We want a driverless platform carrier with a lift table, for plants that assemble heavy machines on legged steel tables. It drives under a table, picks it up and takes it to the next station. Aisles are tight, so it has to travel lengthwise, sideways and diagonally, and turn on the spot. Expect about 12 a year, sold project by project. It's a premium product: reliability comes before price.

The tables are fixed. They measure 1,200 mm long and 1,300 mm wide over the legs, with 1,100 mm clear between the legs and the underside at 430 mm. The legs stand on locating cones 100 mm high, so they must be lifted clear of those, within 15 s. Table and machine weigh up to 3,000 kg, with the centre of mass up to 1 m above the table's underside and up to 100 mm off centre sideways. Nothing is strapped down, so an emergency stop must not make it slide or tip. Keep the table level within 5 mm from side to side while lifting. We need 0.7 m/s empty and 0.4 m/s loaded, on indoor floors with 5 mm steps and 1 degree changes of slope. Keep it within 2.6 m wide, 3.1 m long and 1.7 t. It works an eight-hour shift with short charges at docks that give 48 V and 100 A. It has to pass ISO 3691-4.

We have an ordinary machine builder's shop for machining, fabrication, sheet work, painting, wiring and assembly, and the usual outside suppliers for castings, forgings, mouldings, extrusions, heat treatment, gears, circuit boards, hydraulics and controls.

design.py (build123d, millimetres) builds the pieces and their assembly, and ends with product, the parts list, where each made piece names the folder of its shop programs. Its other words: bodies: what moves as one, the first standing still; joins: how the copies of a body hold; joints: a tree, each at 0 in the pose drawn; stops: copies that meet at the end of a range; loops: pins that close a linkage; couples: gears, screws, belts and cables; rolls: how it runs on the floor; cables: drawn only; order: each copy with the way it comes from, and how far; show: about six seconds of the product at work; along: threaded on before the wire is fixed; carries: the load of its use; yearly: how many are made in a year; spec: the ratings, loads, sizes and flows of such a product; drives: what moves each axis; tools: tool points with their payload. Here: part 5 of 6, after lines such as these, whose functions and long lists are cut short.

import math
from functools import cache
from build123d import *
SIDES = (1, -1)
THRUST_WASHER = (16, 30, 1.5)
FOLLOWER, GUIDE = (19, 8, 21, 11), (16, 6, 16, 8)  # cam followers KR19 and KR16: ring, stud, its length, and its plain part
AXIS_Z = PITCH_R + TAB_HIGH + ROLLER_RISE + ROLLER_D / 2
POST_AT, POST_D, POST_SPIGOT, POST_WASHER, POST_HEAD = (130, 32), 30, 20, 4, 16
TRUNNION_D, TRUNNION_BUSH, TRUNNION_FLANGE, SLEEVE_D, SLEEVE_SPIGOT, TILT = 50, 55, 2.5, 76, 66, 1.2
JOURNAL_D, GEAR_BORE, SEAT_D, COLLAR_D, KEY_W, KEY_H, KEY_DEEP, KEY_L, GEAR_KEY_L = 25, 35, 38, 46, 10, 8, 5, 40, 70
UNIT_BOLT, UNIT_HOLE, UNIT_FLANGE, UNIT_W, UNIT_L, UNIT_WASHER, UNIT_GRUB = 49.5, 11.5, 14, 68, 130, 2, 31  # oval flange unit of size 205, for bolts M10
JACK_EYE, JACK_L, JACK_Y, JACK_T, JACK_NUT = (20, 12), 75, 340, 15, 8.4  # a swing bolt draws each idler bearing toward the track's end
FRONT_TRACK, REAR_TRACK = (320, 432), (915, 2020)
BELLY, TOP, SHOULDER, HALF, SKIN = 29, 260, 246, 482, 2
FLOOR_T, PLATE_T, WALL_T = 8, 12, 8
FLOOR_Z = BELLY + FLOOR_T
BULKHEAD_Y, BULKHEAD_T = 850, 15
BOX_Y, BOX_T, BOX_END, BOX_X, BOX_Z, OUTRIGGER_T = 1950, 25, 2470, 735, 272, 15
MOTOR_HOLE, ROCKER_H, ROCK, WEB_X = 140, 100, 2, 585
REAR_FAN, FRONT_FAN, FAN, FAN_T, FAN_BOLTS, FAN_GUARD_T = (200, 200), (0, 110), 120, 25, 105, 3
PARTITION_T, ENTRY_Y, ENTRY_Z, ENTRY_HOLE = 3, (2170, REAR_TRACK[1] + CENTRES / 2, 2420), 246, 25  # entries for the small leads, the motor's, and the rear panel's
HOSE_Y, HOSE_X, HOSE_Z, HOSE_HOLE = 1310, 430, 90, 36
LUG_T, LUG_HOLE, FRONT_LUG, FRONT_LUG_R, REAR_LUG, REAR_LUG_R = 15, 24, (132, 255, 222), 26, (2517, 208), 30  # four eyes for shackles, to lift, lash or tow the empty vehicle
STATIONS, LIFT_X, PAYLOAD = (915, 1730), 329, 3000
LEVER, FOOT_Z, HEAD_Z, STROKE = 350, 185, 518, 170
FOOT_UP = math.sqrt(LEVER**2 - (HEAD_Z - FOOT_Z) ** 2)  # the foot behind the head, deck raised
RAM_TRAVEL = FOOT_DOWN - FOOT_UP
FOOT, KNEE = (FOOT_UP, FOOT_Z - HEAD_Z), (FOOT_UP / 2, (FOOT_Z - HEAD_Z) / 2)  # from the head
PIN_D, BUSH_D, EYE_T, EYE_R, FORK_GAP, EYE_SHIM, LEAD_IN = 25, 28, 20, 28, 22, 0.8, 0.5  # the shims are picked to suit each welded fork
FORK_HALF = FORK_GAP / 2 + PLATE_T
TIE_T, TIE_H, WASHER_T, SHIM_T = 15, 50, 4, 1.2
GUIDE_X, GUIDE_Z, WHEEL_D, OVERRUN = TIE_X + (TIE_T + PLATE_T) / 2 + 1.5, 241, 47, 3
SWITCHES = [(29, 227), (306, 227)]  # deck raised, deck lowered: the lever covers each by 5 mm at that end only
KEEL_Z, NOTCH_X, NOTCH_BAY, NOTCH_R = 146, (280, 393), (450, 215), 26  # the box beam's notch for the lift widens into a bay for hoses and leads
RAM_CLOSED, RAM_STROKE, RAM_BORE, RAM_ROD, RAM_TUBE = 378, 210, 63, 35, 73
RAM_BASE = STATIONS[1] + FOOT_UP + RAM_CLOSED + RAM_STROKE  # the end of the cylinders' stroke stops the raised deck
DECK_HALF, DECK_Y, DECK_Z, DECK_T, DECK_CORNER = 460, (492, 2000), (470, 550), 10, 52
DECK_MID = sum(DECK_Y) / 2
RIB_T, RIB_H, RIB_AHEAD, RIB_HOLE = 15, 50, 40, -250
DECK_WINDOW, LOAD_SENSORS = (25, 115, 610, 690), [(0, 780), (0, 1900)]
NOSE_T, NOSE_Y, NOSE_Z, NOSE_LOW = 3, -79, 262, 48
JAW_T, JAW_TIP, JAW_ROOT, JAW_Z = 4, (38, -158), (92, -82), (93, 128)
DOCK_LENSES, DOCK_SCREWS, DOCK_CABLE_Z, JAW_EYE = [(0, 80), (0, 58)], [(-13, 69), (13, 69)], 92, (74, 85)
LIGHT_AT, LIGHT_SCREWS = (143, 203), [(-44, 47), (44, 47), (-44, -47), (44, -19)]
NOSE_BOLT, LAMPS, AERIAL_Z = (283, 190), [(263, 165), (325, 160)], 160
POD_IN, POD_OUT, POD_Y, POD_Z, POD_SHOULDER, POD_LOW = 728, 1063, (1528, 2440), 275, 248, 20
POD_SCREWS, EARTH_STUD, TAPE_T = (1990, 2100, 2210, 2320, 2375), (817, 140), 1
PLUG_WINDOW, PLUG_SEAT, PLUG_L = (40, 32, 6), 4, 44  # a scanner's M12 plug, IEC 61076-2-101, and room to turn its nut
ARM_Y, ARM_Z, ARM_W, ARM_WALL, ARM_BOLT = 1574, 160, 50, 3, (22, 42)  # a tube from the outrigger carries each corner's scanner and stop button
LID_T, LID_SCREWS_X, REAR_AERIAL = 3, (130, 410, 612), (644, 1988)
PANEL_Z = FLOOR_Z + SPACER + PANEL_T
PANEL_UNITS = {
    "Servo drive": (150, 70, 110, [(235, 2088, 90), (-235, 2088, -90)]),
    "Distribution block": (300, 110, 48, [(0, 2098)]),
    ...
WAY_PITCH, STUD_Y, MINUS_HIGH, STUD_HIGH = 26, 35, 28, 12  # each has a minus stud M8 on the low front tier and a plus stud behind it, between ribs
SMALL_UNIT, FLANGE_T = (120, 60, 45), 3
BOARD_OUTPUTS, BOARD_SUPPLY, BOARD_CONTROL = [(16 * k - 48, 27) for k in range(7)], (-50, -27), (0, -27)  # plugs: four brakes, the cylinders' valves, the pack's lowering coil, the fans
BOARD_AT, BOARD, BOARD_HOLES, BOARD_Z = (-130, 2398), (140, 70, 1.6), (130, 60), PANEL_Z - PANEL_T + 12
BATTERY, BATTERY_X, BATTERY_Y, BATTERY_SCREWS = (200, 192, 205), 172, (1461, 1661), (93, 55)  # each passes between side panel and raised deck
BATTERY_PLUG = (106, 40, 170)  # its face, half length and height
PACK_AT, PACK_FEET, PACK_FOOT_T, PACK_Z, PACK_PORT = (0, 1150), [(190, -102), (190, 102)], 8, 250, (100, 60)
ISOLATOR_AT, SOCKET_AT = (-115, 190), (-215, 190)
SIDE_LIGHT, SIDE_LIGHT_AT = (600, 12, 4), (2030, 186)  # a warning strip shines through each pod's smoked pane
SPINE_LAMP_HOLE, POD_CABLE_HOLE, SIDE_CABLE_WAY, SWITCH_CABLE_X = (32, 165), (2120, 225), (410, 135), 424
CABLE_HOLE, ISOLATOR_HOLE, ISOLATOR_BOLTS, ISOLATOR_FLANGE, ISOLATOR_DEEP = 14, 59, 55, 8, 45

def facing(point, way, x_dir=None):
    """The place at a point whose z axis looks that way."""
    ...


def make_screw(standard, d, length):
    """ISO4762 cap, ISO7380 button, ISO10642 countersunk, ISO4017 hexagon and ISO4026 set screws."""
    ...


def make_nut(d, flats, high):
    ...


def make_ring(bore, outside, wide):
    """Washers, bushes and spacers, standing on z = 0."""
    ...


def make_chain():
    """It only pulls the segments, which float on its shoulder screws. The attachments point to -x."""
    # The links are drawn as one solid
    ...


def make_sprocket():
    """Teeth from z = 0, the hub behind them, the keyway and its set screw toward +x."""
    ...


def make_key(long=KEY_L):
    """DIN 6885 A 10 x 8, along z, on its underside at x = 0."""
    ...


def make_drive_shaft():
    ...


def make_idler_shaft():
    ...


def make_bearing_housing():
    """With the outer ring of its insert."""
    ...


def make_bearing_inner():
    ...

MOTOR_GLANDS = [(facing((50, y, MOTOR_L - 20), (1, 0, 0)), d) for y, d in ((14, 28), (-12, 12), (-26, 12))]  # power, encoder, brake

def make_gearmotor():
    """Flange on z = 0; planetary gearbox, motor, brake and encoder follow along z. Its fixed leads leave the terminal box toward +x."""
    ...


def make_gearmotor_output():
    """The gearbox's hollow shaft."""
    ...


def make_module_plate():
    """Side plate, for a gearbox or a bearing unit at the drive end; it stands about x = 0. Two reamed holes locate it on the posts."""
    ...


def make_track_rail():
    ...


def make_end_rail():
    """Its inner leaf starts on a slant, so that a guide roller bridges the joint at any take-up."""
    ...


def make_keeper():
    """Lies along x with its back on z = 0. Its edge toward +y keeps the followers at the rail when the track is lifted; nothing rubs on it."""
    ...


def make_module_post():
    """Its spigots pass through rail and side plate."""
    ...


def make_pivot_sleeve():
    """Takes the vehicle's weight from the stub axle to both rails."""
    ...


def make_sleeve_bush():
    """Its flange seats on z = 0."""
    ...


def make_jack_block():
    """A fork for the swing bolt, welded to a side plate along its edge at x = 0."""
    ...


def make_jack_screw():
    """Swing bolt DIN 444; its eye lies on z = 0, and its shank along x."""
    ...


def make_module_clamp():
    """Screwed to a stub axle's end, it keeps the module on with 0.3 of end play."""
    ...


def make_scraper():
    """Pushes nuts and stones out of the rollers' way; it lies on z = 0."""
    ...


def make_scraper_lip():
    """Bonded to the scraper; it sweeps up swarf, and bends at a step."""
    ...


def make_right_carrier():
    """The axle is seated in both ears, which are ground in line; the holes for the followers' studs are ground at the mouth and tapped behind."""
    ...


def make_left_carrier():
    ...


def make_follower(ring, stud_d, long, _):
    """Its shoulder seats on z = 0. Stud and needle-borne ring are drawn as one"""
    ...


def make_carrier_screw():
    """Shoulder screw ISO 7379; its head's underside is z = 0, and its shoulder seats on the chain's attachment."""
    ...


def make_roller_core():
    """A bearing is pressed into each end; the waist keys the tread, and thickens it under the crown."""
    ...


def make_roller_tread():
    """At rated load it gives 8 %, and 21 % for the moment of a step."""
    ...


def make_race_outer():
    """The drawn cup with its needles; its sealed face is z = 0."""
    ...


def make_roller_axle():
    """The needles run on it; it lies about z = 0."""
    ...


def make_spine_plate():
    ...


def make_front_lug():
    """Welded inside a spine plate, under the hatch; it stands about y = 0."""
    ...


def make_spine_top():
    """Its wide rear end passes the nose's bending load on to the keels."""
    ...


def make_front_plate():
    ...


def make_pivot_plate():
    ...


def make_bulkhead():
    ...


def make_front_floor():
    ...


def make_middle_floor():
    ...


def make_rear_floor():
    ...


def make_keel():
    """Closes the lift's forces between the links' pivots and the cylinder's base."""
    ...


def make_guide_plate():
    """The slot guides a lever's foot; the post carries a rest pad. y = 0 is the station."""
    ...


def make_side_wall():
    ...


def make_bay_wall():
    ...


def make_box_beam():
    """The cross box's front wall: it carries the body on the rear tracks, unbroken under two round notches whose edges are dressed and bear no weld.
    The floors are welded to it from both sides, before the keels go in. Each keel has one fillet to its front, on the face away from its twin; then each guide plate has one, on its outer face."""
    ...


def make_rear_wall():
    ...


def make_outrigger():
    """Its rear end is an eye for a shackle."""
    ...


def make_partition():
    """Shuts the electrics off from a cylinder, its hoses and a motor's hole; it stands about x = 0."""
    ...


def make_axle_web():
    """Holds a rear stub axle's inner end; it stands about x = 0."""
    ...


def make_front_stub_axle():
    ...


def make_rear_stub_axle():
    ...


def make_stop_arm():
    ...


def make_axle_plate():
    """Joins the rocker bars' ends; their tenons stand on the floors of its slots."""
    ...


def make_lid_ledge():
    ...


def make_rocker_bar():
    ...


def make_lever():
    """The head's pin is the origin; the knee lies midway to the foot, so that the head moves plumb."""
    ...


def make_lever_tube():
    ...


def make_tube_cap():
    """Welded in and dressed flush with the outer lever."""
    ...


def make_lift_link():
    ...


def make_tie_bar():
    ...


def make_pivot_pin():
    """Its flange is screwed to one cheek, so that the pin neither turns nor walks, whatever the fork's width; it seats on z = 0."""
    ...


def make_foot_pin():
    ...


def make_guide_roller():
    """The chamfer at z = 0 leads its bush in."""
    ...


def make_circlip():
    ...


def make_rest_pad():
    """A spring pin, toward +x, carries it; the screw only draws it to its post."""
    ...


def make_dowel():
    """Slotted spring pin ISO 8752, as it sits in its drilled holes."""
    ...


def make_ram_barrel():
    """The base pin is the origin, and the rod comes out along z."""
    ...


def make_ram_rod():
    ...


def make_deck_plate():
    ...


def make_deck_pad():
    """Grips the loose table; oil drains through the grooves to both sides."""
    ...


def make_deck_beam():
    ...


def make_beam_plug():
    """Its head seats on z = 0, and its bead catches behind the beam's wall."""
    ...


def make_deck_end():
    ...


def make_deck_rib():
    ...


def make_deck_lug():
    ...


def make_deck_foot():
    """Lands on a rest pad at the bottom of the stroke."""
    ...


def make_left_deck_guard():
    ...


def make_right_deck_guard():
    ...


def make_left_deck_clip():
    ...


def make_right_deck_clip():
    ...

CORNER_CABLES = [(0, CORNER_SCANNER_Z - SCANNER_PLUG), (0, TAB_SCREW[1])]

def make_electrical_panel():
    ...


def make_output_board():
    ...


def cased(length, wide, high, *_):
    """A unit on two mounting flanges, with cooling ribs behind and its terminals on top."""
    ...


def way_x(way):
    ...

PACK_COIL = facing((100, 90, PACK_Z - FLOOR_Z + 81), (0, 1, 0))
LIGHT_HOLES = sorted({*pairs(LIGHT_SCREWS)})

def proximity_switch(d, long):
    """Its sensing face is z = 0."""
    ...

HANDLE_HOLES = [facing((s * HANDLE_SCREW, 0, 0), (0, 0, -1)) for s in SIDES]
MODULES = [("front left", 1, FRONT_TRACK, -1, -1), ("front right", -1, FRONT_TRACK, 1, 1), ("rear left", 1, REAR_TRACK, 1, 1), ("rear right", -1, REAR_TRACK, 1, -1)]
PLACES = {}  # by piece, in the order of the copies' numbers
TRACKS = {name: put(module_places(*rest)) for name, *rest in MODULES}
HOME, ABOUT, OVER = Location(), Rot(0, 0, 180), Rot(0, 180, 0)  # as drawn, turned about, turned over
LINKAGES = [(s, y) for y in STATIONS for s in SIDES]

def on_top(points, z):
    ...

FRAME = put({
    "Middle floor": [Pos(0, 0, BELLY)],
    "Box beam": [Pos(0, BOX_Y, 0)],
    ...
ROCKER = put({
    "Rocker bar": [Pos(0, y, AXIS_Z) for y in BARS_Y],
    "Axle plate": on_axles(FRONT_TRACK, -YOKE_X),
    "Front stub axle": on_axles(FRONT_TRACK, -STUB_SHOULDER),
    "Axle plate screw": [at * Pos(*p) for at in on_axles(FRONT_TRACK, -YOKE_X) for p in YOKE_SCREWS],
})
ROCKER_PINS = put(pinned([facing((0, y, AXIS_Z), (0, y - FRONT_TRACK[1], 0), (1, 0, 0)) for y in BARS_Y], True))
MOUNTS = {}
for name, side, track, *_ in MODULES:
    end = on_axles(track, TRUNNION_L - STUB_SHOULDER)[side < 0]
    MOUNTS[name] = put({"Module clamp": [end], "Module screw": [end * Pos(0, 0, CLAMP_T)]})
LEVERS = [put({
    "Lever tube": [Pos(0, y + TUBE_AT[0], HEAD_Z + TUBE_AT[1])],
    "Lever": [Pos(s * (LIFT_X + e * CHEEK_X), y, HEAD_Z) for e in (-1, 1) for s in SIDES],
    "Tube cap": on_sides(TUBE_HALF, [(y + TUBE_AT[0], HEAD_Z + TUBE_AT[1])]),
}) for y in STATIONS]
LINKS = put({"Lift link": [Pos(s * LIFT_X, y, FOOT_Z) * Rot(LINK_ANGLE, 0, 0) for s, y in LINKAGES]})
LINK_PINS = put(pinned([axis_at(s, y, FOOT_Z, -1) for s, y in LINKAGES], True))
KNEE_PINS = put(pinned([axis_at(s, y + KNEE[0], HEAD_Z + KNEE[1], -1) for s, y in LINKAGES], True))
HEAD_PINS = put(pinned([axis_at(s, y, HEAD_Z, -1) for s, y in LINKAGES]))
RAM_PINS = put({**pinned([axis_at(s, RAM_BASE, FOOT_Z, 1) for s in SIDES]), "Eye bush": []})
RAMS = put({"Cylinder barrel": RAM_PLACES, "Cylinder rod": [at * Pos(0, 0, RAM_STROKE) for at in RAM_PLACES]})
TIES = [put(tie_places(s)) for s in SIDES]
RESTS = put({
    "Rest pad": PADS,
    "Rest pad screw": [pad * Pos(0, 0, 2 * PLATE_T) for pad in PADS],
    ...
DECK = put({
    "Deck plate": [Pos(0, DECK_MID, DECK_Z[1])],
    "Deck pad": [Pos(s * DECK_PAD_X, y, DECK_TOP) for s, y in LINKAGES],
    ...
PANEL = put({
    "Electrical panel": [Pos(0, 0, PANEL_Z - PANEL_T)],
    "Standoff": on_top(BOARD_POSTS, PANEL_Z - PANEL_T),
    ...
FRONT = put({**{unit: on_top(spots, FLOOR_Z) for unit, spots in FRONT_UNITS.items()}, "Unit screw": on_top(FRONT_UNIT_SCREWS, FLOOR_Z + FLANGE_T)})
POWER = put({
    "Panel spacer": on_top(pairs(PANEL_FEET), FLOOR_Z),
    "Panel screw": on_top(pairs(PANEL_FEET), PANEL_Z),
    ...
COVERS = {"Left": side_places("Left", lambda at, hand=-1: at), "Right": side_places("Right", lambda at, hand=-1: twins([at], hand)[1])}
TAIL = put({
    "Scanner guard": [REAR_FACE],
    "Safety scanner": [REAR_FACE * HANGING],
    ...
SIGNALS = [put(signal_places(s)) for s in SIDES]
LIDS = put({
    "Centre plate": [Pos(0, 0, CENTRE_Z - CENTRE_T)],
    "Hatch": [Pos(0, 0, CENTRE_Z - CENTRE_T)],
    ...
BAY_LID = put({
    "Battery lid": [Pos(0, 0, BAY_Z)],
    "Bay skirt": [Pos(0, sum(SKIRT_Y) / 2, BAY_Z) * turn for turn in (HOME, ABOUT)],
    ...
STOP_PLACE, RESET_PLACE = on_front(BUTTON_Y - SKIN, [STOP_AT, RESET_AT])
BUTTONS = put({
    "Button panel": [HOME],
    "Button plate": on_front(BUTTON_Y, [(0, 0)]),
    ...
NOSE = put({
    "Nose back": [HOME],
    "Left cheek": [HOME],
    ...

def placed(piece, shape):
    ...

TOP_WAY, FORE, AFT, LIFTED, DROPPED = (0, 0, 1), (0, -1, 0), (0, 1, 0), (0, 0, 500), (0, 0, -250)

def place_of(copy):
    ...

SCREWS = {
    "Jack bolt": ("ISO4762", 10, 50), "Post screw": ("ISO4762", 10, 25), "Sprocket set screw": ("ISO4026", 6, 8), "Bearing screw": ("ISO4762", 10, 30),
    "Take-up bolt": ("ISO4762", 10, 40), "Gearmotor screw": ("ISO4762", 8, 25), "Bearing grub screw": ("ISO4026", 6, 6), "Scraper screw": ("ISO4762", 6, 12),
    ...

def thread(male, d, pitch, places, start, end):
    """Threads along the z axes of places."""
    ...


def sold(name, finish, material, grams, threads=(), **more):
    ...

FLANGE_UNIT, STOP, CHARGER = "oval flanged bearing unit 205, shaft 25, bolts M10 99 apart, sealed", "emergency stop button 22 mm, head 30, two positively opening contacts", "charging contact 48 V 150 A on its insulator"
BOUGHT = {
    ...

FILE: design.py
    "Reset button": sold("reset push button 16 mm", "#b81818 plastic", "PA6", 18, thread(True, 16, 1, [HOME], 0, -14)),
    "Button nut": sold("panel nut M22x1.5, hexagon 27, 5 thick", "black plastic", "PA6", 1.5, thread(False, 22, 1.5, [HOME], 0, 5)),
    "Aerial": sold("stub aerial 2.4 and 5 GHz, M12 mount", "#232323 plastic", "ABS", 40, thread(True, 12, 1, [HOME], 0, -12)),
    "Remote aerial": sold("stub aerial 868 MHz, M12 mount", "#232323 plastic", "ABS", 30, thread(True, 12, 1, [HOME], 0, -12)),
    "Docking sensor": sold("laser docking sensor 24 V", "#b9b6b0 plastic", "PC", 45, thread(False, 3, 0.5, on_top(DOCK_SCREWS, 0), 0, -8)),
    "Signal light": sold("LED signal light 24 V 3 W", "#b9b6b0 plastic", "PC", 120, thread(False, 3, 0.5, on_top(LIGHT_HOLES, 0), 0, -8)),
    "Marker lamp": sold("self-adhesive LED marker lamp 24 V 0.5 W", "white plastic", "PC", 3),
    "Charge contact base": sold(CHARGER, "#2a2a2a plastic", "PA6", 30),
    "Charge contact": sold(CHARGER, "copper", "copper", 60),
    "End switch": sold("inductive proximity switch M12, 24 V", "nickel", "brass", 25, thread(True, 12, 1, [HOME], 0, 42)),
    "Load sensor": sold("inductive load-presence sensor M18, 24 V", "nickel", "brass", 50, thread(True, 18, 1, [HOME], 0, 32)),
    "Sensor nut": sold("panel nut M18x1, hexagon 24, 4 thick", "nickel", "brass", 8, thread(False, 18, 1, [HOME], 0, 4)),
    "Lid handle": sold("frame handle 100 x 92, with brass inserts M5", "black plastic", "PA6", 75, thread(False, 5, 0.8, HANDLE_HOLES, 0, -10)),
}
STAINLESS = ("Cover screw", "Small cover screw", "Lid screw", "Clip screw", "Strip screw M6", "Strip screw M8", "Light screw", "Plate screw", "Loop screw", "Lid edge screw")
FINE_THREADS = {
    "Guide plate": thread(False, 12, 1, [facing((0, *p), (1, 0, 0)) for p in SWITCHES], -PLATE_T / 2, PLATE_T / 2),
    "Deck plate": thread(False, 18, 1, [Pos(x, y - DECK_MID) for x, y in LOAD_SENSORS], 0, DECK_T),
}


def made(piece, material, finish):
    folder = piece.lower().replace(" ", "_").replace("-", "_")
    return {"folder": folder, "material": material, "finish": finish, **({"threads": FINE_THREADS[piece]} if piece in FINE_THREADS else {})}


def screws(piece):
    return placed(piece, make_screw(*SCREWS[piece]))


# ======== Bodies, joints and joins

X_AXIS, BODIES, JOINTS, LOOPS, COUPLES, DRIVES = [1, 0, 0], {"frame": FRAME["Middle floor"]}, [], [], [], []


def everything(*parts):
    return [copy for part in parts for copies in part.values() for copy in copies]


def jointed(body, on, copies, at, axis=X_AXIS, **more):
    """A body, and the hinge that carries it."""
    BODIES[body] = list(copies)
    JOINTS.append({"name": body, "type": "hinge", "on": on, "moves": body, "at": list(at), "axis": list(axis), **more})


def centre(copy):
    return list(place_of(copy).origin)


def pins_of(pins, which):
    return pins["Pivot pin"][which] + pins["Pin screw"][2 * which.start:2 * which.stop]


def eye_of(pins, k):
    return [pins["Eye bush"][k], *pins["Eye shim"][2 * k:2 * k + 2]]


FRONT_MOUNTS = [mount for name, mount in MOUNTS.items() if name.startswith("front")]
jointed("rocker", "frame", everything(ROCKER, *FRONT_MOUNTS) + eye_of(ROCKER_PINS, 0) + eye_of(ROCKER_PINS, 1), (0, FRONT_TRACK[1], AXIS_Z), AFT, range=[-ROCK, ROCK], holds_by="load")
TILT_STOPS = []
for (name, *_), stop in zip(MODULES, ROCKER["Axle plate"] + FRAME["Stop arm"]):
    t, module = TRACKS[name], f"{name} module"
    driven = t["Drive shaft"] + t["Sprocket"][:2] + t["Sprocket set screw"][:2] + t["Key"][:2] + t["Gearbox key"] + t["Bearing inner ring"][:1] + t["Bearing grub screw"][:2] + t["Gearmotor output"]
    idling = t["Idler shaft"] + t["Sprocket"][2:] + t["Sprocket set screw"][2:] + t["Key"][2:] + t["Bearing inner ring"][1:] + t["Bearing grub screw"][2:]
    turning = driven + idling + t["Roller core"] + t["Roller tread"] + t["Roller outer ring"]
    jointed(module, "rocker" if name.startswith("front") else "frame", [copy for copy in everything(t) if copy not in turning], centre(t["Pivot sleeve"][0]), range=[-TILT, TILT], holds_by="load")
    TILT_STOPS += [{"joint": module, "at": s * TILT, "between": [t["Post screw"][s > 0], stop]} for s in SIDES]
    jointed(f"{name} track", module, driven, centre(driven[0]))
    jointed(f"{name} idler", module, idling, centre(idling[0]))
    for k, (core, tread) in enumerate(zip(t["Roller core"], t["Roller tread"])):
        jointed(core.replace("Roller core-", "roller "), module, [core, tread, *t["Roller outer ring"][2 * k:2 * k + 2]], centre(core), place_of(core).z_dir)
    COUPLES += [{"follows": f"{name} idler", "drive": f"{name} track", "between": [t["Sprocket"][2 + k], t["Sprocket"][k]], "belt": chain} for k, chain in enumerate(t["Track chain"])]
    DRIVES.append({"joint": f"{name} track", "by": t["Gearmotor"] + t["Gearmotor output"], "rated": 79, "peak": 225, "speed": 1000, "brake": True})

FEET = {(s, y): [s * LIFT_X, y + FOOT_UP, FOOT_Z] for s, y in LINKAGES}
HANDS = list(enumerate(zip(("left", "right"), SIDES)))


def lever_copies(n):
    """The weldment of one station, and the pins that sit in its forks."""
    feet = [copy for t in TIES for piece in ("Foot pin", "Circlip", "Shim", "Thrust washer") for copy in t[piece][n::2]]
    return everything(LEVERS[n]) + pins_of(KNEE_PINS, slice(2 * n, 2 * n + 2)) + pins_of(HEAD_PINS, slice(2 * n, 2 * n + 2)) + feet


for k, (hand, side) in HANDS:
    jointed(f"{hand} cylinder", "frame", RAMS["Cylinder barrel"][k:k + 1], centre(RAMS["Cylinder barrel"][k]))
    BODIES[f"{hand} rod"] = RAMS["Cylinder rod"][k:k + 1]
    JOINTS.append({"name": "lift" if side > 0 else "right rod", "type": "slide", "on": f"{hand} cylinder", "moves": f"{hand} rod", "at": centre(RAMS["Cylinder rod"][k]), "axis": list(AFT), "range": [0, RAM_TRAVEL]})
jointed("rear lever", "left rod", lever_copies(1), FEET[1, STATIONS[1]])
for k, (hand, side) in HANDS:
    jointed(f"{hand} ties", "rear lever", TIES[k]["Tie bar"] + TIES[k]["Tie bush"], FEET[side, STATIONS[1]])
jointed("front lever", "left ties", lever_copies(0), FEET[1, STATIONS[0]])
for k, (hand, side) in HANDS:
    for n, (lever, y) in enumerate(zip(("front lever", "rear lever"), STATIONS)):
        where, linkage = lever.replace("lever", hand), 2 * n + k
        jointed(f"{where} link", "frame", [LINKS["Lift link"][linkage], *eye_of(LINK_PINS, linkage), *eye_of(KNEE_PINS, linkage)], (side * LIFT_X, y, FOOT_Z))
        jointed(f"{where} guide roller", lever, [TIES[k]["Guide roller"][n], TIES[k]["Roller bush"][n]], FEET[side, y])
        LOOPS.append({"between": [f"{where} link", lever], "at": [side * LIFT_X, y + KNEE[0], HEAD_Z + KNEE[1]], "axis": X_AXIS})
        LOOPS.append({"between": ["frame", f"{where} guide roller"], "type": "slot", "at": [side * (LIFT_X + GUIDE_X), y + FOOT_UP, FOOT_Z], "axis": X_AXIS, "along": list(AFT)})
jointed("deck", "rear lever", everything(DECK) + HEAD_PINS["Eye bush"], (LIFT_X, STATIONS[1], HEAD_Z))
LOOPS += [
    {"between": ["front lever", "deck"], "at": [LIFT_X, STATIONS[0], HEAD_Z], "axis": X_AXIS},
    {"between": ["right ties", "front lever"], "at": FEET[-1, STATIONS[0]], "axis": X_AXIS},
    {"between": ["right rod", "rear lever"], "at": FEET[-1, STATIONS[1]], "axis": X_AXIS},
]
# Both cylinders hang on one valve and push together, 38.9 kN each at 125 bar; their load-holding valves are the brake.
DRIVES.append({"joint": "lift", "by": RAMS["Cylinder barrel"][:1] + RAMS["Cylinder rod"][:1], "rated": 2 * 38900, "peak": 2 * 38900, "speed": 18, "brake": True})


def joined(how, these, those):
    """Each of these to its partner among those, which are taken in turn."""
    return [[a, those[k % len(those)], how] for k, a in enumerate(these)]


def welded(part, seams):
    """Every copy of the first piece of a seam to the copies of the second that it meets: one piece, or each side's own."""
    return [[a, b, "weld"] for this, that in seams for a in part[this] for b in part[that] if len(part[that]) == 1 or len(part[this]) == 1 or place_of(a).origin.X * place_of(b).origin.X >= 0]


JOINS = [
    *welded(FRAME, [
        ("Box beam", "Middle floor"), ("Box beam", "Rear floor"), ("Keel", "Middle floor"), ("Keel", "Rear floor"), ("Keel", "Box beam"), ("Keel", "Bulkhead"), ("Keel", "Rear wall"), ("Guide plate", "Middle floor"),
        ("Bay wall", "Middle floor"), ("Bulkhead", "Middle floor"), ("Side wall", "Middle floor"), ("Side wall", "Bulkhead"), ("Side wall", "Box beam"), ("Rear wall", "Rear floor"),
        ("Outrigger", "Box beam"), ("Outrigger", "Rear wall"), ("Outrigger", "Rear floor"), ("Front floor", "Bulkhead"), ("Spine plate", "Front floor"), ("Spine plate", "Bulkhead"),
        ("Pivot plate", "Spine plate"), ("Front plate", "Spine plate"), ("Front plate", "Front floor"), ("Spine top", "Spine plate"), ("Spine top", "Bulkhead"), ("Spine top", "Keel"),
        ("Axle web", "Box beam"), ("Axle web", "Rear floor"), ("Rear stub axle", "Axle web"), ("Rear stub axle", "Outrigger"), ("Stop arm", "Rear stub axle"),
        ("Partition", "Box beam"), ("Partition", "Rear floor"), ("Partition", "Rear wall"),
    ]),
    *joined("weld", FRAME["Guide plate"][2:], FRAME["Box beam"]),
    *joined("weld", FRAME["Lid ledge"], FRAME["Outrigger"]),
    *joined("weld", FRAME["Front lug"], FRAME["Spine plate"]),
    *joined("weld", ROCKER["Front stub axle"], ROCKER["Axle plate"]),
    *welded(DECK, [(piece, "Deck plate") for piece in ("Deck beam", "Deck end", "Deck rib", "Deck lug", "Deck foot")] + [("Deck rib", "Deck beam"), ("Deck end", "Deck beam")]),
    *joined("weld", DECK["Deck lug"][::2] + DECK["Deck lug"][1::2], DECK["Deck rib"][::2]),
    *[seam for lever in LEVERS for seam in welded(lever, [("Lever", "Lever tube"), ("Tube cap", "Lever tube")])],
    *welded(NOSE, [(piece, "Nose back") for piece in ("Left cheek", "Right cheek", "Nose top", "Scanner jaw", "Scanner visor", "Wing rim")] + [("Jaw rim", "Scanner jaw")] + [(f"{hand} cheek", piece) for hand in COVERS for piece in ("Nose top", "Scanner jaw")]),
    *[seam for hand, c in COVERS.items() for seam in welded(c["bracket"], [(f"{hand} bracket flank", f"{hand} corner bracket")])],
    *[seam for c in COVERS.values() for seam in welded(c["pod"], [("Arm foot", "Arm tube"), ("Arm pad", "Arm tube")]) + joined("glue", c["pod"]["Side light"], c["pod"]["Pod pane"])],
    *[seam for t in TRACKS.values() for seam in joined("weld", t["Jack block"], t["Module plate"]) + joined("overmould", t["Roller tread"], t["Roller core"])],
    *[seam for t in TRACKS.values() for seam in joined("press", t["Roller outer ring"][::2] + t["Roller outer ring"][1::2], t["Roller core"]) + joined("press", t["Roller axle"], t["Right carrier"] + t["Left carrier"])],
    *[seam for t in TRACKS.values() for seam in joined("press", t["Sleeve bush"], t["Pivot sleeve"]) + joined("glue", t["Scraper lip"], t["Scraper"])],
    *joined("press", ROCKER_PINS["Eye bush"], ROCKER["Rocker bar"]),
    *joined("press", RESTS["Rest pad dowel"], RESTS["Rest pad"]),
    *joined("snap", DECK["Beam plug"][::2] + DECK["Beam plug"][1::2], DECK["Deck beam"]),
    *[seam for k in range(len(ENTRY_Y)) for seam in joined("snap", POWER["Entry grommet"][k::len(ENTRY_Y)], FRAME["Partition"])],
    *joined("press", LINK_PINS["Eye bush"] + KNEE_PINS["Eye bush"], LINKS["Lift link"]),
    *joined("press", HEAD_PINS["Eye bush"], DECK["Deck lug"]),
    *joined("glue", DECK["Deck pad"], DECK["Deck plate"]),
    *[seam for t in TIES for seam in joined("press", t["Tie bush"][::2] + t["Tie bush"][1::2], t["Tie bar"]) + joined("press", t["Roller bush"], t["Guide roller"])],
    *[seam for t in TIES for seam in joined("snap", t["Circlip"], t["Foot pin"])],
    *[seam for hand, c in COVERS.items() for seam in joined("press", c["bracket"]["Clinch nut M5"], c["bracket"][f"{hand} corner bracket"])],
    *joined("press", NOSE["Clinch nut M5"], NOSE["Nose top"]),
    *joined("press", NOSE["Clinch nut M4"][::2] + NOSE["Clinch nut M4"][1::2], NOSE["Left cheek"] + NOSE["Right cheek"]),
    *joined("press", BAY_LID["Clinch nut M5"][::2] + BAY_LID["Clinch nut M5"][1::2], BAY_LID["Bay skirt"]),
    *joined("press", PANEL["Standoff"], PANEL["Electrical panel"]),
    *joined("snap", NOSE["Nose grommet"], NOSE["Nose back"]),
    *joined("glue", NOSE["Marker lamp"], NOSE["Nose back"]),
    *[seam for hand, c in COVERS.items() for seam in joined("glue", c["bracket"]["Front pane"] + c["bracket"]["Side pane"], c["bracket"][f"{hand} corner bracket"])],
    *[seam for hand, c in COVERS.items() for seam in joined("glue", c["pod"]["Pod pane"] + c["pod"][f"{hand} pod"], c["pod"]["Pane tape"])],
    *[seam for hand, c in COVERS.items() for seam in joined("snap", c["pod"]["Long grommet"], c["bracket"][f"{hand} corner bracket"])],
]

# ======== Cables and hoses
# Each ends in its unit's own plug or lug and is tied down at its corners; ties, lugs, and all plugs but the scanners' are left undrawn

CORE_LEAD, POWER_LEAD, MAIN_LEAD, MOTOR_LEAD = ((d, "#d9621c rubber") for d in (7, 11, 13, 18))  # 10, 35, 50 and 4 x 10 mm2
SIGNAL_LEAD, THIN_LEAD, HOSE = (6, "#3f7d4a rubber"), (4, "black rubber"), (12, "black rubber")
MINUS, PLUS, SIGNAL = range(3)  # the rows of the cable ways
LOW_ROWS, HIGH_ROWS, COLUMN = (84, 104, 122), (200, 216, 232), 8
LANES = iter([s * x for x in (4, 12, 20, 28, 52, 60, 68, 76) for s in SIDES])  # of the signal row; the batteries' leads rise between 28 and 52
PACK_UNDER, OVERHEAD, HOSE_OVER = PACK_Z - 60, 238, 185
CABLES, TAKEN = [], {}

def cable(kind, *corners):
    """A run through corners, each rounded to three and a half diameters. A corner may name the body that it is clipped to."""
    d, finish = kind
    points, through = [Vector(corner[:3]) for corner in corners], []
    for k, (point, corner) in enumerate(zip(points, corners)):
        body = corner[3] if len(corner) > 3 else "frame"
        legs = [b - a for a, b in zip(points[max(k - 1, 0):], points[max(k - 1, 0) + 1:k + 2])]
        back = 0
        if len(legs) == 2:
            room = min(legs[0].length * (0.95 if k == 1 else 0.49), legs[1].length * (0.95 if k == len(points) - 2 else 0.49))
            back = min(max(3.5 * d * math.tan(math.radians(legs[0].get_angle(legs[1])) / 2), d), room)
        for leg, sign in zip(legs, (-1, 1)):
            way = leg.normalized()
            through.append([body, [round(v, 1) for v in point + way * sign * back], [round(v, 3) for v in way]])
    CABLES.append({"d": d, "finish": finish, "through": through})


def terminal(copy, kind, over):
    """The next free place on a unit's terminal strip, and the corner above it. Thin leads stand in two rows."""
    length, _, high, *_ = PANEL_UNITS.get(copy.rpartition("-")[0], SMALL_UNIT)
    taken, columns = TAKEN.get(copy, 0), math.ceil((kind[0] + 2) / COLUMN)
    if columns == 1:
        x, y, TAKEN[copy] = taken // 2 + 0.5, taken % 2 - 0.5, taken + 1
    else:
        start = math.ceil(taken / 2)
        x, y, TAKEN[copy] = start + columns / 2, 0, 2 * (start + columns)
    x, y, z = place_of(copy).from_local_coords((17 - length / 2 + COLUMN * x, COLUMN * y, high))
    return [(x, y, z), (x, y, over)]


def link(kind, this, that, over):
    """Between two units."""
    cable(kind, *terminal(this, kind, over), *terminal(that, kind, over)[::-1])


def stud(way, pole, over=None):
    """A stud of the distribution block, whose lead goes forward into the duct, or else up to a corner."""
    _, _, high, [(_, y)] = PANEL_UNITS["Distribution block"]
    x, y, z = way_x(way), y + (STUD_Y if pole == PLUS else -STUD_Y), PANEL_Z + (high if pole == PLUS else MINUS_HIGH) + STUD_HIGH
    return [(x, y, z), (x, y, over)] if over else [(x, y - 4, LOW_ROWS[pole])]


def duct(x, row, to_y):
    """From the cross box forward, between the batteries and under the power pack."""
    return [(x, BOX_Y + BOX_T + 15, LOW_ROWS[row]), (x, to_y, LOW_ROWS[row])]


def trunk(x, row, to_y):
    """On up through the bulkhead, and over the front drives."""
    return [*duct(x, row, 1030), (x, BULKHEAD_Y + 50, HIGH_ROWS[row]), (x, to_y, HIGH_ROWS[row])]


def forward(kind, this, that, to_y=260):
    """From a unit in the cross box to one in the spine."""
    cable(kind, *terminal(this, kind, 220), *trunk(next(LANES), SIGNAL, to_y), *terminal(that, kind, HIGH_ROWS[SIGNAL])[::-1])


def board_plug(x, y, over):
    return [(BOARD_AT[0] + x, BOARD_AT[1] + y, BOARD_Z + BOARD[2]), (BOARD_AT[0] + x, BOARD_AT[1] + y, over)]


def gland(name, k, over):
    """Where a gearmotor's power, encoder or brake lead leaves it, and the corner above."""
    x, y, z = (place_of(TRACKS[name]["Gearmotor"][0]).location * MOTOR_GLANDS[k][0]).position
    return [(x, y, z, f"{name} module"), (x, y, over)]


def entry(s, k, y=ENTRY_Y[0]):
    """Inward through a partition: the small leads lie side by side in one grommet."""
    angle, r = k * math.tau / 8, 6.3 * (k > 0)
    return [(s * x, y + r * math.cos(angle), ENTRY_Z + r * math.sin(angle)) for x in (NOTCH_X[0] + 35, NOTCH_X[0] - 35)]


def on(at, *depths):
    """Points along a place's own axis."""
    return [tuple((at * Pos(0, 0, z)).position) for z in depths]


# Supply rails
#   48 V: four batteries in parallel, 120 Ah, 240 A and 400 A for 10 s, two on each 35 mm2 lead -> main fuse 200 A -> 50 mm2 -> isolator -> the block's live bar.
#         Live bar -> contactor -> precharge contactor -> the block's switched bar -> four servo drives (35 A rated, 96 A peak) and the power pack (55 A), each by 2 x 10 mm2 behind 80 A.
#         Charging, 100 A behind 125 A on the live bar: the plus contact is dead until its own contactor, which has no resistor, closes at the dock.
#         Service socket, behind 125 A on the live bar: an outside supply charges flat batteries, or with the isolator open works lift, brakes and drives without them.
#   24 V: converter, behind 15 A on the live bar; 15 A -> safety controller, vehicle controller, computer, switch, and by the trunk the sensor hub, which feeds the radio.
#   Oil: 7 l/min by two thermoplastic hoses DN6 to each cylinder, outboard of batteries and electrics.
#        Up: the pack's directional valve rests in its spring position, and the pump feeds the pistons, relief at 125 bar; the rated load takes 95 bar at the bottom of the stroke, 16 at the top.
#        The safety controller works out the deck's load from pressure and stroke, and stops the pump at 110 % of the rating.
#        Down, only while the scanners' fields are clear: the lowering coil leads the pump to the rod sides, behind their own relief of 14 bar, and the seat valves open.
#        The empty deck needs 10 bar there against seals and hoses; a loaded one is held to 7 l/min by the regulator. At 14 bar the rods pull 6 kN, and each prop bears 4.3 kN.
# Drivers and inputs
#   Each track motor and its encoder: its own servo drive, by a power and an encoder lead. The vehicle controller's CAN bus runs from drive to drive, rear left to front right, and ends there in its resistor;
#   each drive also has a lead for safe torque off and safe speed from the safety controller.
#   Four brakes (1 A each), the cylinders' seat valves (0.5 A each), the lowering coil (1 A) and both fans: the output board, whose supply is a relay output of the safety controller.
#   Corner and rear stop buttons, all scanners, end switches, load sensors, pressure sensor and cylinder encoders: safety controller.
#   The power pack's speed, and beacons, sounders and side lights, which warn for 2 s before each start and while it moves: vehicle controller.
#   Nose stop and reset buttons, docking sensor, lamps, the charging contactor's coil and the hand remote's stop: sensor hub. All three aerials: radio.
#   A stop is of category 1: the pump stops, and the drives slow at 0.15 g from at most 0.7 m/s, while the deck's pads hold the load; within 0.6 s both main contactors, torque and the board's supply drop.
#   The brakes, which give 0.12 g loaded besides the drag, then close, and the cylinders' valves hold the deck. A dead vehicle is towed with the four brakes' levers latched open; their switches then bar the drives.
FUSE, CONVERTER, SAFETY, SWITCH = "Main fuse-1", "Converter-1", "Safety controller-1", "Network switch-1"
COMPUTER, CONTROLLER, HUB, RADIO = "Navigation computer-1", "Vehicle controller-1", "Sensor hub-1", "Radio-1"
MAIN, PRECHARGE, CHARGING = "Contactor-1", "Precharge contactor-1", "Contactor-2"
for s, way in zip(SIDES, ("switched", "live")):
    x, face, half, z = way_x(way), s * (BATTERY_X - BATTERY_PLUG[0]), BATTERY_PLUG[1], FLOOR_Z + BATTERY_PLUG[2]
    starts = stud(way, MINUS), [*terminal(FUSE, POWER_LEAD, 160), (x, 2090, 160)], terminal(CONTROLLER, SIGNAL_LEAD, 215)
    for row, (kind, start) in enumerate(zip((POWER_LEAD, POWER_LEAD, SIGNAL_LEAD), starts)):
        y = BATTERY_Y[1] + 25 * (row - 1)
        cable(kind, *start, *duct(x, row, y), (x, y, z), (face, y, z))
        cable(kind, *[(face + 10 * s, end, z + 13 * (row - 1)) for end in (BATTERY_Y[1] - half, BATTERY_Y[0] + half)])
for kind, (x, z), shift, end in (
    (MAIN_LEAD, ISOLATOR_AT, -12, terminal(FUSE, MAIN_LEAD, 255)), (MAIN_LEAD, ISOLATOR_AT, 12, terminal(MAIN, MAIN_LEAD, 255)),
    (POWER_LEAD, SOCKET_AT, 12, stud("service", PLUS, 235)), (POWER_LEAD, SOCKET_AT, -12, stud("service", MINUS, 235)),
):
    y = BOX_END + PLATE_T - ISOLATOR_DEEP
    cable(kind, (x + shift, y, z), (x + shift, y - 40, z), (x + shift, y - 140, end[1][2]), *end[::-1])
cable(MAIN_LEAD, *terminal(MAIN, MAIN_LEAD, 175), *stud("live", PLUS, 175)[::-1])
link(MAIN_LEAD, MAIN, PRECHARGE, 195)
cable(MAIN_LEAD, *terminal(PRECHARGE, MAIN_LEAD, 175), *stud("switched", PLUS, 175)[::-1])
for contactor in (MAIN, PRECHARGE):
    link(THIN_LEAD, contactor, SAFETY, 170)
for pole in (MINUS, PLUS):
    cable(THIN_LEAD, *stud("converter", pole, 140), *terminal(CONVERTER, THIN_LEAD, 140)[::-1])
for k, unit in enumerate((SAFETY, CONTROLLER, COMPUTER, SWITCH)):
    link(SIGNAL_LEAD, CONVERTER, unit, 170 + 7 * k)
for k, unit in enumerate((SAFETY, CONTROLLER, COMPUTER)):
    link(SIGNAL_LEAD, SWITCH, unit, 198 + 7 * k)
cable(SIGNAL_LEAD, *terminal(SAFETY, SIGNAL_LEAD, 180), *board_plug(*BOARD_SUPPLY, 180)[::-1])
cable(SIGNAL_LEAD, *terminal(CONTROLLER, SIGNAL_LEAD, 130), *board_plug(*BOARD_CONTROL, 130)[::-1])

# The tracks; a front drive stands on the side where its motor ends
SERVOS = [*FRONT["Servo drive"][::-1], *PANEL["Servo drive"]]
for k, ((name, s, *_), servo) in enumerate(zip(MODULES, SERVOS)):
    brake = board_plug(*BOARD_OUTPUTS[k], 190 + 5 * k)
    if name.startswith("rear"):
        for pole in (MINUS, PLUS):
            cable(CORE_LEAD, *stud(name, pole, 205 + 9 * pole), *terminal(servo, CORE_LEAD, 205 + 9 * pole)[::-1])
        link(SIGNAL_LEAD, SAFETY, servo, 195)
        cable(MOTOR_LEAD, *gland(name, 0, ENTRY_Z), (s * (NOTCH_X[0] + 40), ENTRY_Y[1], ENTRY_Z), (s * 190, ENTRY_Y[1], ENTRY_Z), *terminal(servo, MOTOR_LEAD, ENTRY_Z)[::-1])
        cable(SIGNAL_LEAD, *gland(name, 1, 225), (s * 440, ENTRY_Y[0], 225), *entry(s, 0), *terminal(servo, SIGNAL_LEAD, ENTRY_Z)[::-1])
        cable(THIN_LEAD, *gland(name, 2, 215), (s * 420, ENTRY_Y[0] + 10, 235), *entry(s, 7), (*brake[1][:2], 262), brake[0])
    else:
        for pole in (MINUS, PLUS):
            cable(CORE_LEAD, *stud(name, pole), *trunk(way_x(name), pole, BULKHEAD_Y - 20), *terminal(servo, CORE_LEAD, HIGH_ROWS[pole])[::-1])
        forward(SIGNAL_LEAD, SAFETY, servo, BULKHEAD_Y - 20)
        for n, (kind, over) in enumerate(((MOTOR_LEAD, OVERHEAD), (SIGNAL_LEAD, OVERHEAD - 38))):
            past_lug = [(-88, y, over) for y in (FRONT_LUG[1] - 20, FRONT_LUG[1] + 90) if s > 0]
            cable(kind, *gland(name, n, over), *past_lug, *terminal(servo, kind, over)[::-1])
        end = gland(name, 2, HIGH_ROWS[MINUS])
        cable(THIN_LEAD, *brake, *trunk(next(LANES), SIGNAL, end[0][1] + 70), *end[::-1])
link(SIGNAL_LEAD, CONTROLLER, SERVOS[2], 225)
link(SIGNAL_LEAD, SERVOS[2], SERVOS[3], 225)
forward(SIGNAL_LEAD, SERVOS[3], SERVOS[0], BULKHEAD_Y - 20)
link(SIGNAL_LEAD, SERVOS[0], SERVOS[1], 180)

# The nose
CHARGE_X, SCANNER_TAILS = way_x("charge"), [on(at, PLUG_L, PLUG_L + 20) for at in PLACES["Scanner plug"]]
cable(POWER_LEAD, *stud("charge", PLUS), *trunk(CHARGE_X, PLUS, FRONT_TRACK[1] + 60), *terminal(CHARGING, POWER_LEAD, HIGH_ROWS[PLUS])[::-1])
for s in SIDES:
    x, y, z = on(PLACES["Charge contact base"][s < 0], -12)[0]
    start = terminal(CHARGING, POWER_LEAD, HIGH_ROWS[PLUS]) if s > 0 else [*stud("charge", MINUS), *trunk(CHARGE_X, MINUS, FRONT_TRACK[1])]
    cable(POWER_LEAD, *start, *[(-s * CHARGE_X, y, HIGH_ROWS[PLUS]) for y in (330, 160)], (s * 120, 105, HIGH_ROWS[MINUS]), (x, 40, z), (x, y, z))
    cable(THIN_LEAD, (s * LIGHT_AT[0], NOSE_Y + NOSE_T + 10, LIGHT_AT[1]), (s * LIGHT_AT[0], 30, LIGHT_AT[1]), *terminal(HUB, THIN_LEAD, 150)[::-1])
    cable(THIN_LEAD, *on(PLACES["Aerial"][s < 0], -12, -70), (s * 135, 25, AERIAL_Z - 10), *terminal(RADIO, THIN_LEAD, 120)[::-1])
    for k, (x, z) in enumerate(LAMPS):
        y = SPINE_LAMP_HOLE[0] + 2.5 - 5 * (k == 0)
        cable(THIN_LEAD, (s * x, -NOSE_T, z), (s * x, y, z), (s * 200, y, SPINE_LAMP_HOLE[1]), (s * 150, y, SPINE_LAMP_HOLE[1]), *terminal(HUB, THIN_LEAD, 125 + 5 * k)[::-1])
link(THIN_LEAD, CHARGING, HUB, 200)
link(THIN_LEAD, RADIO, HUB, 105)
for at, deep in ((PLACES["Nose stop button"][0], -44), (RESET_PLACE, -35)):
    cable(THIN_LEAD, *on(at, deep, -95), *terminal(HUB, THIN_LEAD, 140)[::-1])
cable(THIN_LEAD, (15, JAW_TIP[1] + JAW_T + 22, 69), (15, -40, 69), (0, -22, DOCK_CABLE_Z), (0, 30, DOCK_CABLE_Z), *terminal(HUB, THIN_LEAD, 115)[::-1])
cable(SIGNAL_LEAD, *terminal(SAFETY, SIGNAL_LEAD, 212), *trunk(next(LANES), SIGNAL, 130), *SCANNER_TAILS[3][::-1])
for rear, front in ((SAFETY, HUB), (CONVERTER, HUB), (SWITCH, RADIO)):
    forward(SIGNAL_LEAD, rear, front)
cable(
    THIN_LEAD, (*REAR_AERIAL, BOX_Z + LID_T - 12), (*REAR_AERIAL, 244), (REAR_AERIAL[0] - 20, REAR_AERIAL[1] + 30, 244), (480, 2120, 252), *entry(1, 8), (150, ENTRY_Y[0], 230),
    *trunk(next(LANES), SIGNAL, 260), *terminal(RADIO, THIN_LEAD, HIGH_ROWS[SIGNAL])[::-1],
)

# The lift's supply, valves, hoses and switches
for pole in (MINUS, PLUS):
    x = 142 + 12 * pole
    cable(CORE_LEAD, *stud("pump", pole), *duct(way_x("pump"), pole, 1290), (x, PACK_AT[1] + 50, LOW_ROWS[pole]), (x, PACK_AT[1], LOW_ROWS[pole]), (x, PACK_AT[1], PACK_Z - 62))
x = next(LANES)
cable(THIN_LEAD, *board_plug(*BOARD_OUTPUTS[5], 215), *duct(x, SIGNAL, 1300), (x, 1300, 200), *on(Pos(*PACK_AT, FLOOR_Z) * PACK_COIL, 40, 0))
cable(SIGNAL_LEAD, *terminal(CONTROLLER, SIGNAL_LEAD, 222), *duct(next(LANES), SIGNAL, PACK_AT[1] - 10), (122, PACK_AT[1] - 35, LOW_ROWS[SIGNAL]), (122, PACK_AT[1] - 35, PACK_UNDER))
x = next(LANES)
cable(THIN_LEAD, *on(PLACES["Pressure sensor"][0], 54, 75), (x, 1325, 200), *duct(x, SIGNAL, 1325)[::-1], *terminal(SAFETY, THIN_LEAD, 205)[::-1])
for k, (s, barrel) in enumerate(zip(SIDES, ("left cylinder", "right cylinder"))):
    port_x, port_z = s * (LIFT_X + 18), FOOT_Z + RAM_TUBE / 2 + 10
    for e, y in zip(SIDES, (RAM_BASE - 75, RAM_BASE - 105)):
        port, x, way = (100 - 15 * e, PACK_AT[1] + 15 + 30 * k), s * (HOSE_X + 7 * e), HOSE_Y - 7 * e
        below = [(*port, PACK_UNDER), (*port, 140 + 8 * k), (port[0], way, 140 + 8 * k), (s * 180, way, 148)] if s < 0 else [(*port, PACK_UNDER), (*port, 125), (port[0] + 40, way, HOSE_Z)]
        over_beam = [(x, BOX_Y - 200, HOSE_Z), (x, BOX_Y - 60, HOSE_OVER), (x, y, HOSE_OVER)]
        cable(HOSE, *below, (s * 255, way, HOSE_Z), (x, way, HOSE_Z), *over_beam, (port_x + 35 * s, y, port_z), (port_x, y, port_z, barrel))
    for n, end in enumerate((terminal(SAFETY, THIN_LEAD, 238), board_plug(BOARD_OUTPUTS[4][0] + 2.5 * s, BOARD_OUTPUTS[4][1], 238 + 3 * s))):  # its encoder, and its seat valve
        y = RAM_BASE - 120 + 30 * n
        cable(THIN_LEAD, (s * LIFT_X, y, port_z + 12, barrel), (s * LIFT_X, y, 262), (s * (LIFT_X + 15), ENTRY_Y[0] + 25, 262), *entry(s, n + 1), *end[::-1])
fan_plugs = [board_plug(BOARD_OUTPUTS[6][0] + 2.5 * s, BOARD_OUTPUTS[6][1], 225) for s in SIDES]
cable(THIN_LEAD, (REAR_FAN[0] - FAN / 2, BOX_END - 15, 225), (REAR_FAN[0] - FAN, BOX_END - 15, 225), *fan_plugs[0][::-1])
cable(THIN_LEAD, *fan_plugs[1], *duct(next(LANES), SIGNAL, 1060), (FAN / 2 + 20, 1000, LOW_ROWS[SIGNAL]), (FAN / 2 + 20, BULKHEAD_Y + 30, LOW_ROWS[SIGNAL]), (FAN / 2, BULKHEAD_Y + 30, LOW_ROWS[SIGNAL]))
for k, switch in enumerate(PLACES["End switch"]):
    x, y, z = on(switch, 50)[0]
    side_x, low = SIDE_CABLE_WAY[0] - 7 * k, SIDE_CABLE_WAY[1]
    cable(THIN_LEAD, (x, y, z), (SWITCH_CABLE_X, y, z), (SWITCH_CABLE_X, y, low), (side_x, 1280, low), (side_x, BOX_Y + 60, low), (side_x, 2130, 240), *entry(1, k + 5), *terminal(SAFETY, THIN_LEAD, 250)[::-1])
SENSOR_TAILS, UNDER_DECK, BY_LEVER = [on(at, 40)[0] for at in PLACES["Load sensor"]], DECK_Z[1] - RIB_H / 2, 10 + FORK_HALF - LIFT_X
for k, (x, y, z) in enumerate(SENSOR_TAILS):
    deck = [(x, y, z), (x, y, z - 18), (-70, y, z - 18), (-180, y, UNDER_DECK), (RIB_HOLE, y + (50 if k == 0 else -120), UNDER_DECK), (RIB_HOLE, STATIONS[0] - 15 + 60 * k, UNDER_DECK)]
    cable(
        THIN_LEAD, *[(*p, "deck") for p in deck], (BY_LEVER + 5 * k, STATIONS[0] + 5, HEAD_Z - 45, "front lever"), (BY_LEVER + 5 * k, STATIONS[0] + 10, HEAD_Z - 115, "front lever"),
        (BY_LEVER + 5 * k, STATIONS[0] + KNEE[0], HEAD_Z + KNEE[1], "front right link"), (BY_LEVER + 5 * k - 3, STATIONS[0] + 10, FOOT_Z + 30, "front right link"), (-270, STATIONS[0], 120), (-130, 1000, 64),
        *duct(-76 - 6 * k, MINUS, 1240)[::-1], (-76 - 6 * k, 2030, 150), *terminal(SAFETY, THIN_LEAD, 190)[::-1],
    )

# The pods, and the rear
for k, (s, panel) in enumerate(zip(SIDES, SIGNALS)):
    hole_y, hole_z = POD_CABLE_HOLE
    inboard = lambda dy, dz: [(s * (800 + 2 * dy), ARM_Y + 50, hole_z + dz), *[(s * x, hole_y + dy, hole_z + dz) for x in (800 + 2 * dy, 640)]]
    high, light = PLACES["Scanner guard"][k] * Pos(*CORNER_CABLES[1]), (s * (POD_OUT - 2 * SKIN - TAPE_T - SIDE_LIGHT[2] / 2), SIDE_LIGHT_AT[0] - SIDE_LIGHT[0] / 2, SIDE_LIGHT_AT[1])
    cable(SIGNAL_LEAD, *SCANNER_TAILS[k], (s * 870, ARM_Y + 38, SCANNER_TAILS[k][0][2]), *inboard(4, 4), *entry(s, 3), *terminal(SAFETY, SIGNAL_LEAD, 256)[::-1])
    cable(THIN_LEAD, *on(PLACES["Stop button"][k], -44, -58), *on(high, 25, -45), *inboard(-5, 4), *entry(s, 4), *terminal(SAFETY, THIN_LEAD, 256)[::-1])
    cable(THIN_LEAD, light, (light[0] - 4 * s, light[1] - 30, light[2]), (s * 1035, ARM_Y + 50, 215), *inboard(0, -5), (s * 600, ENTRY_Y[2] - 20, 235), *entry(s, 0, ENTRY_Y[2]), *terminal(CONTROLLER, THIN_LEAD, 200)[::-1])
    for n, (piece, deep, unit) in enumerate((("Stop button", -44, SAFETY), ("Beacon", -35, CONTROLLER), ("Sounder", -35, CONTROLLER))):
        x, y, z = place_of(panel[piece][0]).from_local_coords((0, 0, deep))
        cable(THIN_LEAD, (x, y, z), (x, ENTRY_Y[2], z), (x - 40 * s, ENTRY_Y[2], ENTRY_Z), *entry(s, 2 * n + 2, ENTRY_Y[2]), *terminal(unit, THIN_LEAD, 210 + 6 * n)[::-1])
cable(SIGNAL_LEAD, *SCANNER_TAILS[2], (0, SCANNER_TAILS[2][1][1] - 15, 190), *terminal(SAFETY, SIGNAL_LEAD, 190)[::-1])

if __name__ == "__main__":
    assembly = Compound(children=[
        *placed("Module plate", make_module_plate()),  # Module plate
        *placed("Jack block", make_jack_block()),  # Jack block
        *placed("Jack screw", make_jack_screw()),  # Jack screw
        *screws("Jack bolt"),  # Jack bolt
        *placed("Jack washer", make_ring(10.5, 20, UNIT_WASHER)),  # Jack washer
        *placed("Jack nut", make_nut(10, 16, JACK_NUT)),  # Jack nut
        *placed("Keeper", make_keeper()),  # Keeper
        *screws("Keeper screw"),  # Keeper screw
        *placed("Track rail", make_track_rail()),  # Track rail
        *placed("End rail", make_end_rail()),  # End rail
        *placed("Pivot sleeve", make_pivot_sleeve()),  # Pivot sleeve
        *placed("Sleeve bush", make_sleeve_bush()),  # Sleeve bush
        *placed("Module post", make_module_post()),  # Module post
        *placed("Post washer", make_ring(10.5, 28, POST_WASHER)),  # Post washer
        *screws("Post screw"),  # Post screw
        *placed("Drive shaft", make_drive_shaft()),  # Drive shaft
        *placed("Idler shaft", make_idler_shaft()),  # Idler shaft
        *placed("Sprocket", make_sprocket()),  # Sprocket
        *screws("Sprocket set screw"),  # Sprocket set screw
        *placed("Key", make_key()),  # Key
        *placed("Gearbox key", make_key(GEAR_KEY_L)),  # Gearbox key
        *placed("Bearing housing", make_bearing_housing()),  # Bearing housing
        *placed("Bearing inner ring", make_bearing_inner()),  # Bearing inner ring
        *screws("Bearing grub screw"),  # Bearing grub screw
        *placed("Bearing washer", make_ring(10.5, 20, UNIT_WASHER)),  # Bearing washer
        *screws("Bearing screw"),  # Bearing screw
        *screws("Take-up bolt"),  # Take-up bolt
        *placed("Gearmotor", make_gearmotor()),  # Gearmotor
        *placed("Gearmotor output", make_gearmotor_output()),  # Gearmotor output
        *screws("Gearmotor screw"),  # Gearmotor screw
        *placed("Track chain", make_chain()),  # Track chain
        *placed("Right carrier", make_right_carrier()),  # Right carrier
        *placed("Left carrier", make_left_carrier()),  # Left carrier
        *placed("Cam follower", make_follower(*FOLLOWER)),  # Cam follower
        *placed("Side follower", make_follower(*GUIDE)),  # Side follower
        *placed("Carrier screw", make_carrier_screw()),  # Carrier screw
        *placed("Roller core", make_roller_core()),  # Roller core
        *placed("Roller tread", make_roller_tread()),  # Roller tread
        *placed("Roller outer ring", make_race_outer()),  # Roller outer ring
        *placed("Roller washer", make_ring(*THRUST_WASHER)),  # Roller washer
        *placed("Roller axle", make_roller_axle()),  # Roller axle
        *placed("Scraper", make_scraper()),  # Scraper
        *placed("Scraper lip", make_scraper_lip()),  # Scraper lip
        *screws("Scraper screw"),  # Scraper screw
        *placed("Middle floor", make_middle_floor()),  # Middle floor
        *placed("Box beam", make_box_beam()),  # Box beam
        *placed("Rear floor", make_rear_floor()),  # Rear floor
        *placed("Keel", make_keel()),  # Keel
        *placed("Guide plate", make_guide_plate()),  # Guide plate
        *placed("Bay wall", make_bay_wall()),  # Bay wall
        *placed("Bulkhead", make_bulkhead()),  # Bulkhead
        *placed("Side wall", make_side_wall()),  # Side wall
        *placed("Rear wall", make_rear_wall()),  # Rear wall
        *placed("Outrigger", make_outrigger()),  # Outrigger
        *placed("Axle web", make_axle_web()),  # Axle web
        *placed("Rear stub axle", make_rear_stub_axle()),  # Rear stub axle
        *placed("Stop arm", make_stop_arm()),  # Stop arm
        *placed("Partition", make_partition()),  # Partition
        *placed("Lid ledge", make_lid_ledge()),  # Lid ledge
        *placed("Front floor", make_front_floor()),  # Front floor
        *placed("Spine plate", make_spine_plate()),  # Spine plate
        *placed("Front lug", make_front_lug()),  # Front lug
        *placed("Pivot plate", make_pivot_plate()),  # Pivot plate
        *placed("Front plate", make_front_plate()),  # Front plate
        *placed("Spine top", make_spine_top()),  # Spine top
        *placed("Rocker bar", make_rocker_bar()),  # Rocker bar
        *placed("Axle plate", make_axle_plate()),  # Axle plate
        *placed("Front stub axle", make_front_stub_axle()),  # Front stub axle
        *screws("Axle plate screw"),  # Axle plate screw
        *placed("Pivot pin", make_pivot_pin()),  # Pivot pin
        *screws("Pin screw"),  # Pin screw
        *placed("Circlip", make_circlip()),  # Circlip
        *placed("Eye bush", make_ring(PIN_D, BUSH_D, EYE_T)),  # Eye bush
        *placed("Eye shim", make_ring(PIN_D, 35, EYE_SHIM)),  # Eye shim
        *placed("Module clamp", make_module_clamp()),  # Module clamp
        *screws("Module screw"),  # Module screw
        *placed("Lever tube", make_lever_tube()),  # Lever tube
        *placed("Lever", make_lever()),  # Lever
        *placed("Tube cap", make_tube_cap()),  # Tube cap
        *placed("Lift link", make_lift_link()),  # Lift link
        *placed("Cylinder barrel", make_ram_barrel()),  # Cylinder barrel
        *placed("Cylinder rod", make_ram_rod()),  # Cylinder rod
        *placed("Tie bar", make_tie_bar()),  # Tie bar
        *placed("Tie bush", make_ring(PIN_D, BUSH_D, TIE_T)),  # Tie bush
        *placed("Thrust washer", make_ring(PIN_D, 44, WASHER_T)),  # Thrust washer
        *placed("Foot pin", make_foot_pin()),  # Foot pin
        *placed("Shim", make_ring(PIN_D, 35, SHIM_T)),  # Shim
        *placed("Guide roller", make_guide_roller()),  # Guide roller
        *placed("Roller bush", make_ring(PIN_D, BUSH_D, PLATE_T)),  # Roller bush
        *placed("Rest pad", make_rest_pad()),  # Rest pad
        *screws("Rest pad screw"),  # Rest pad screw
        *placed("Rest pad dowel", make_dowel()),  # Rest pad dowel
        *placed("End switch", proximity_switch(12, 50)),  # End switch
        *placed("Thin nut", make_nut(12, 18, 6)),  # Thin nut
        *placed("Deck plate", make_deck_plate()),  # Deck plate
        *placed("Deck pad", make_deck_pad()),  # Deck pad
        *placed("Deck beam", make_deck_beam()),  # Deck beam
        *placed("Beam plug", make_beam_plug()),  # Beam plug
        *placed("Deck end", make_deck_end()),  # Deck end
        *placed("Deck rib", make_deck_rib()),  # Deck rib

        *placed("Deck lug", make_deck_lug()),  # Deck lug
        *placed("Deck foot", make_deck_foot()),  # Deck foot
        *placed("Left deck guard", make_left_deck_guard()),  # Left deck guard
        *placed("Right deck guard", make_right_deck_guard()),  # Right deck guard
        *screws("Cover screw"),  # Cover screw
        *placed("Left deck clip", make_left_deck_clip()),  # Left deck clip
        *placed("Right deck clip", make_right_deck_clip()),  # Right deck clip
        *screws("Clip screw"),  # Clip screw
        *placed("Load sensor", proximity_switch(18, 40)),  # Load sensor
        *placed("Sensor nut", make_nut(18, 24, 4)),  # Sensor nut
        *placed("Electrical panel", make_electrical_panel()),  # Electrical panel
        *placed("Standoff", make_ring(3, 4.2, 12)),  # Standoff
        *placed("Output board", make_output_board()),  # Output board
        *screws("Board screw"),  # Board screw
        *placed("Servo drive", cased(*PANEL_UNITS["Servo drive"])),  # Servo drive
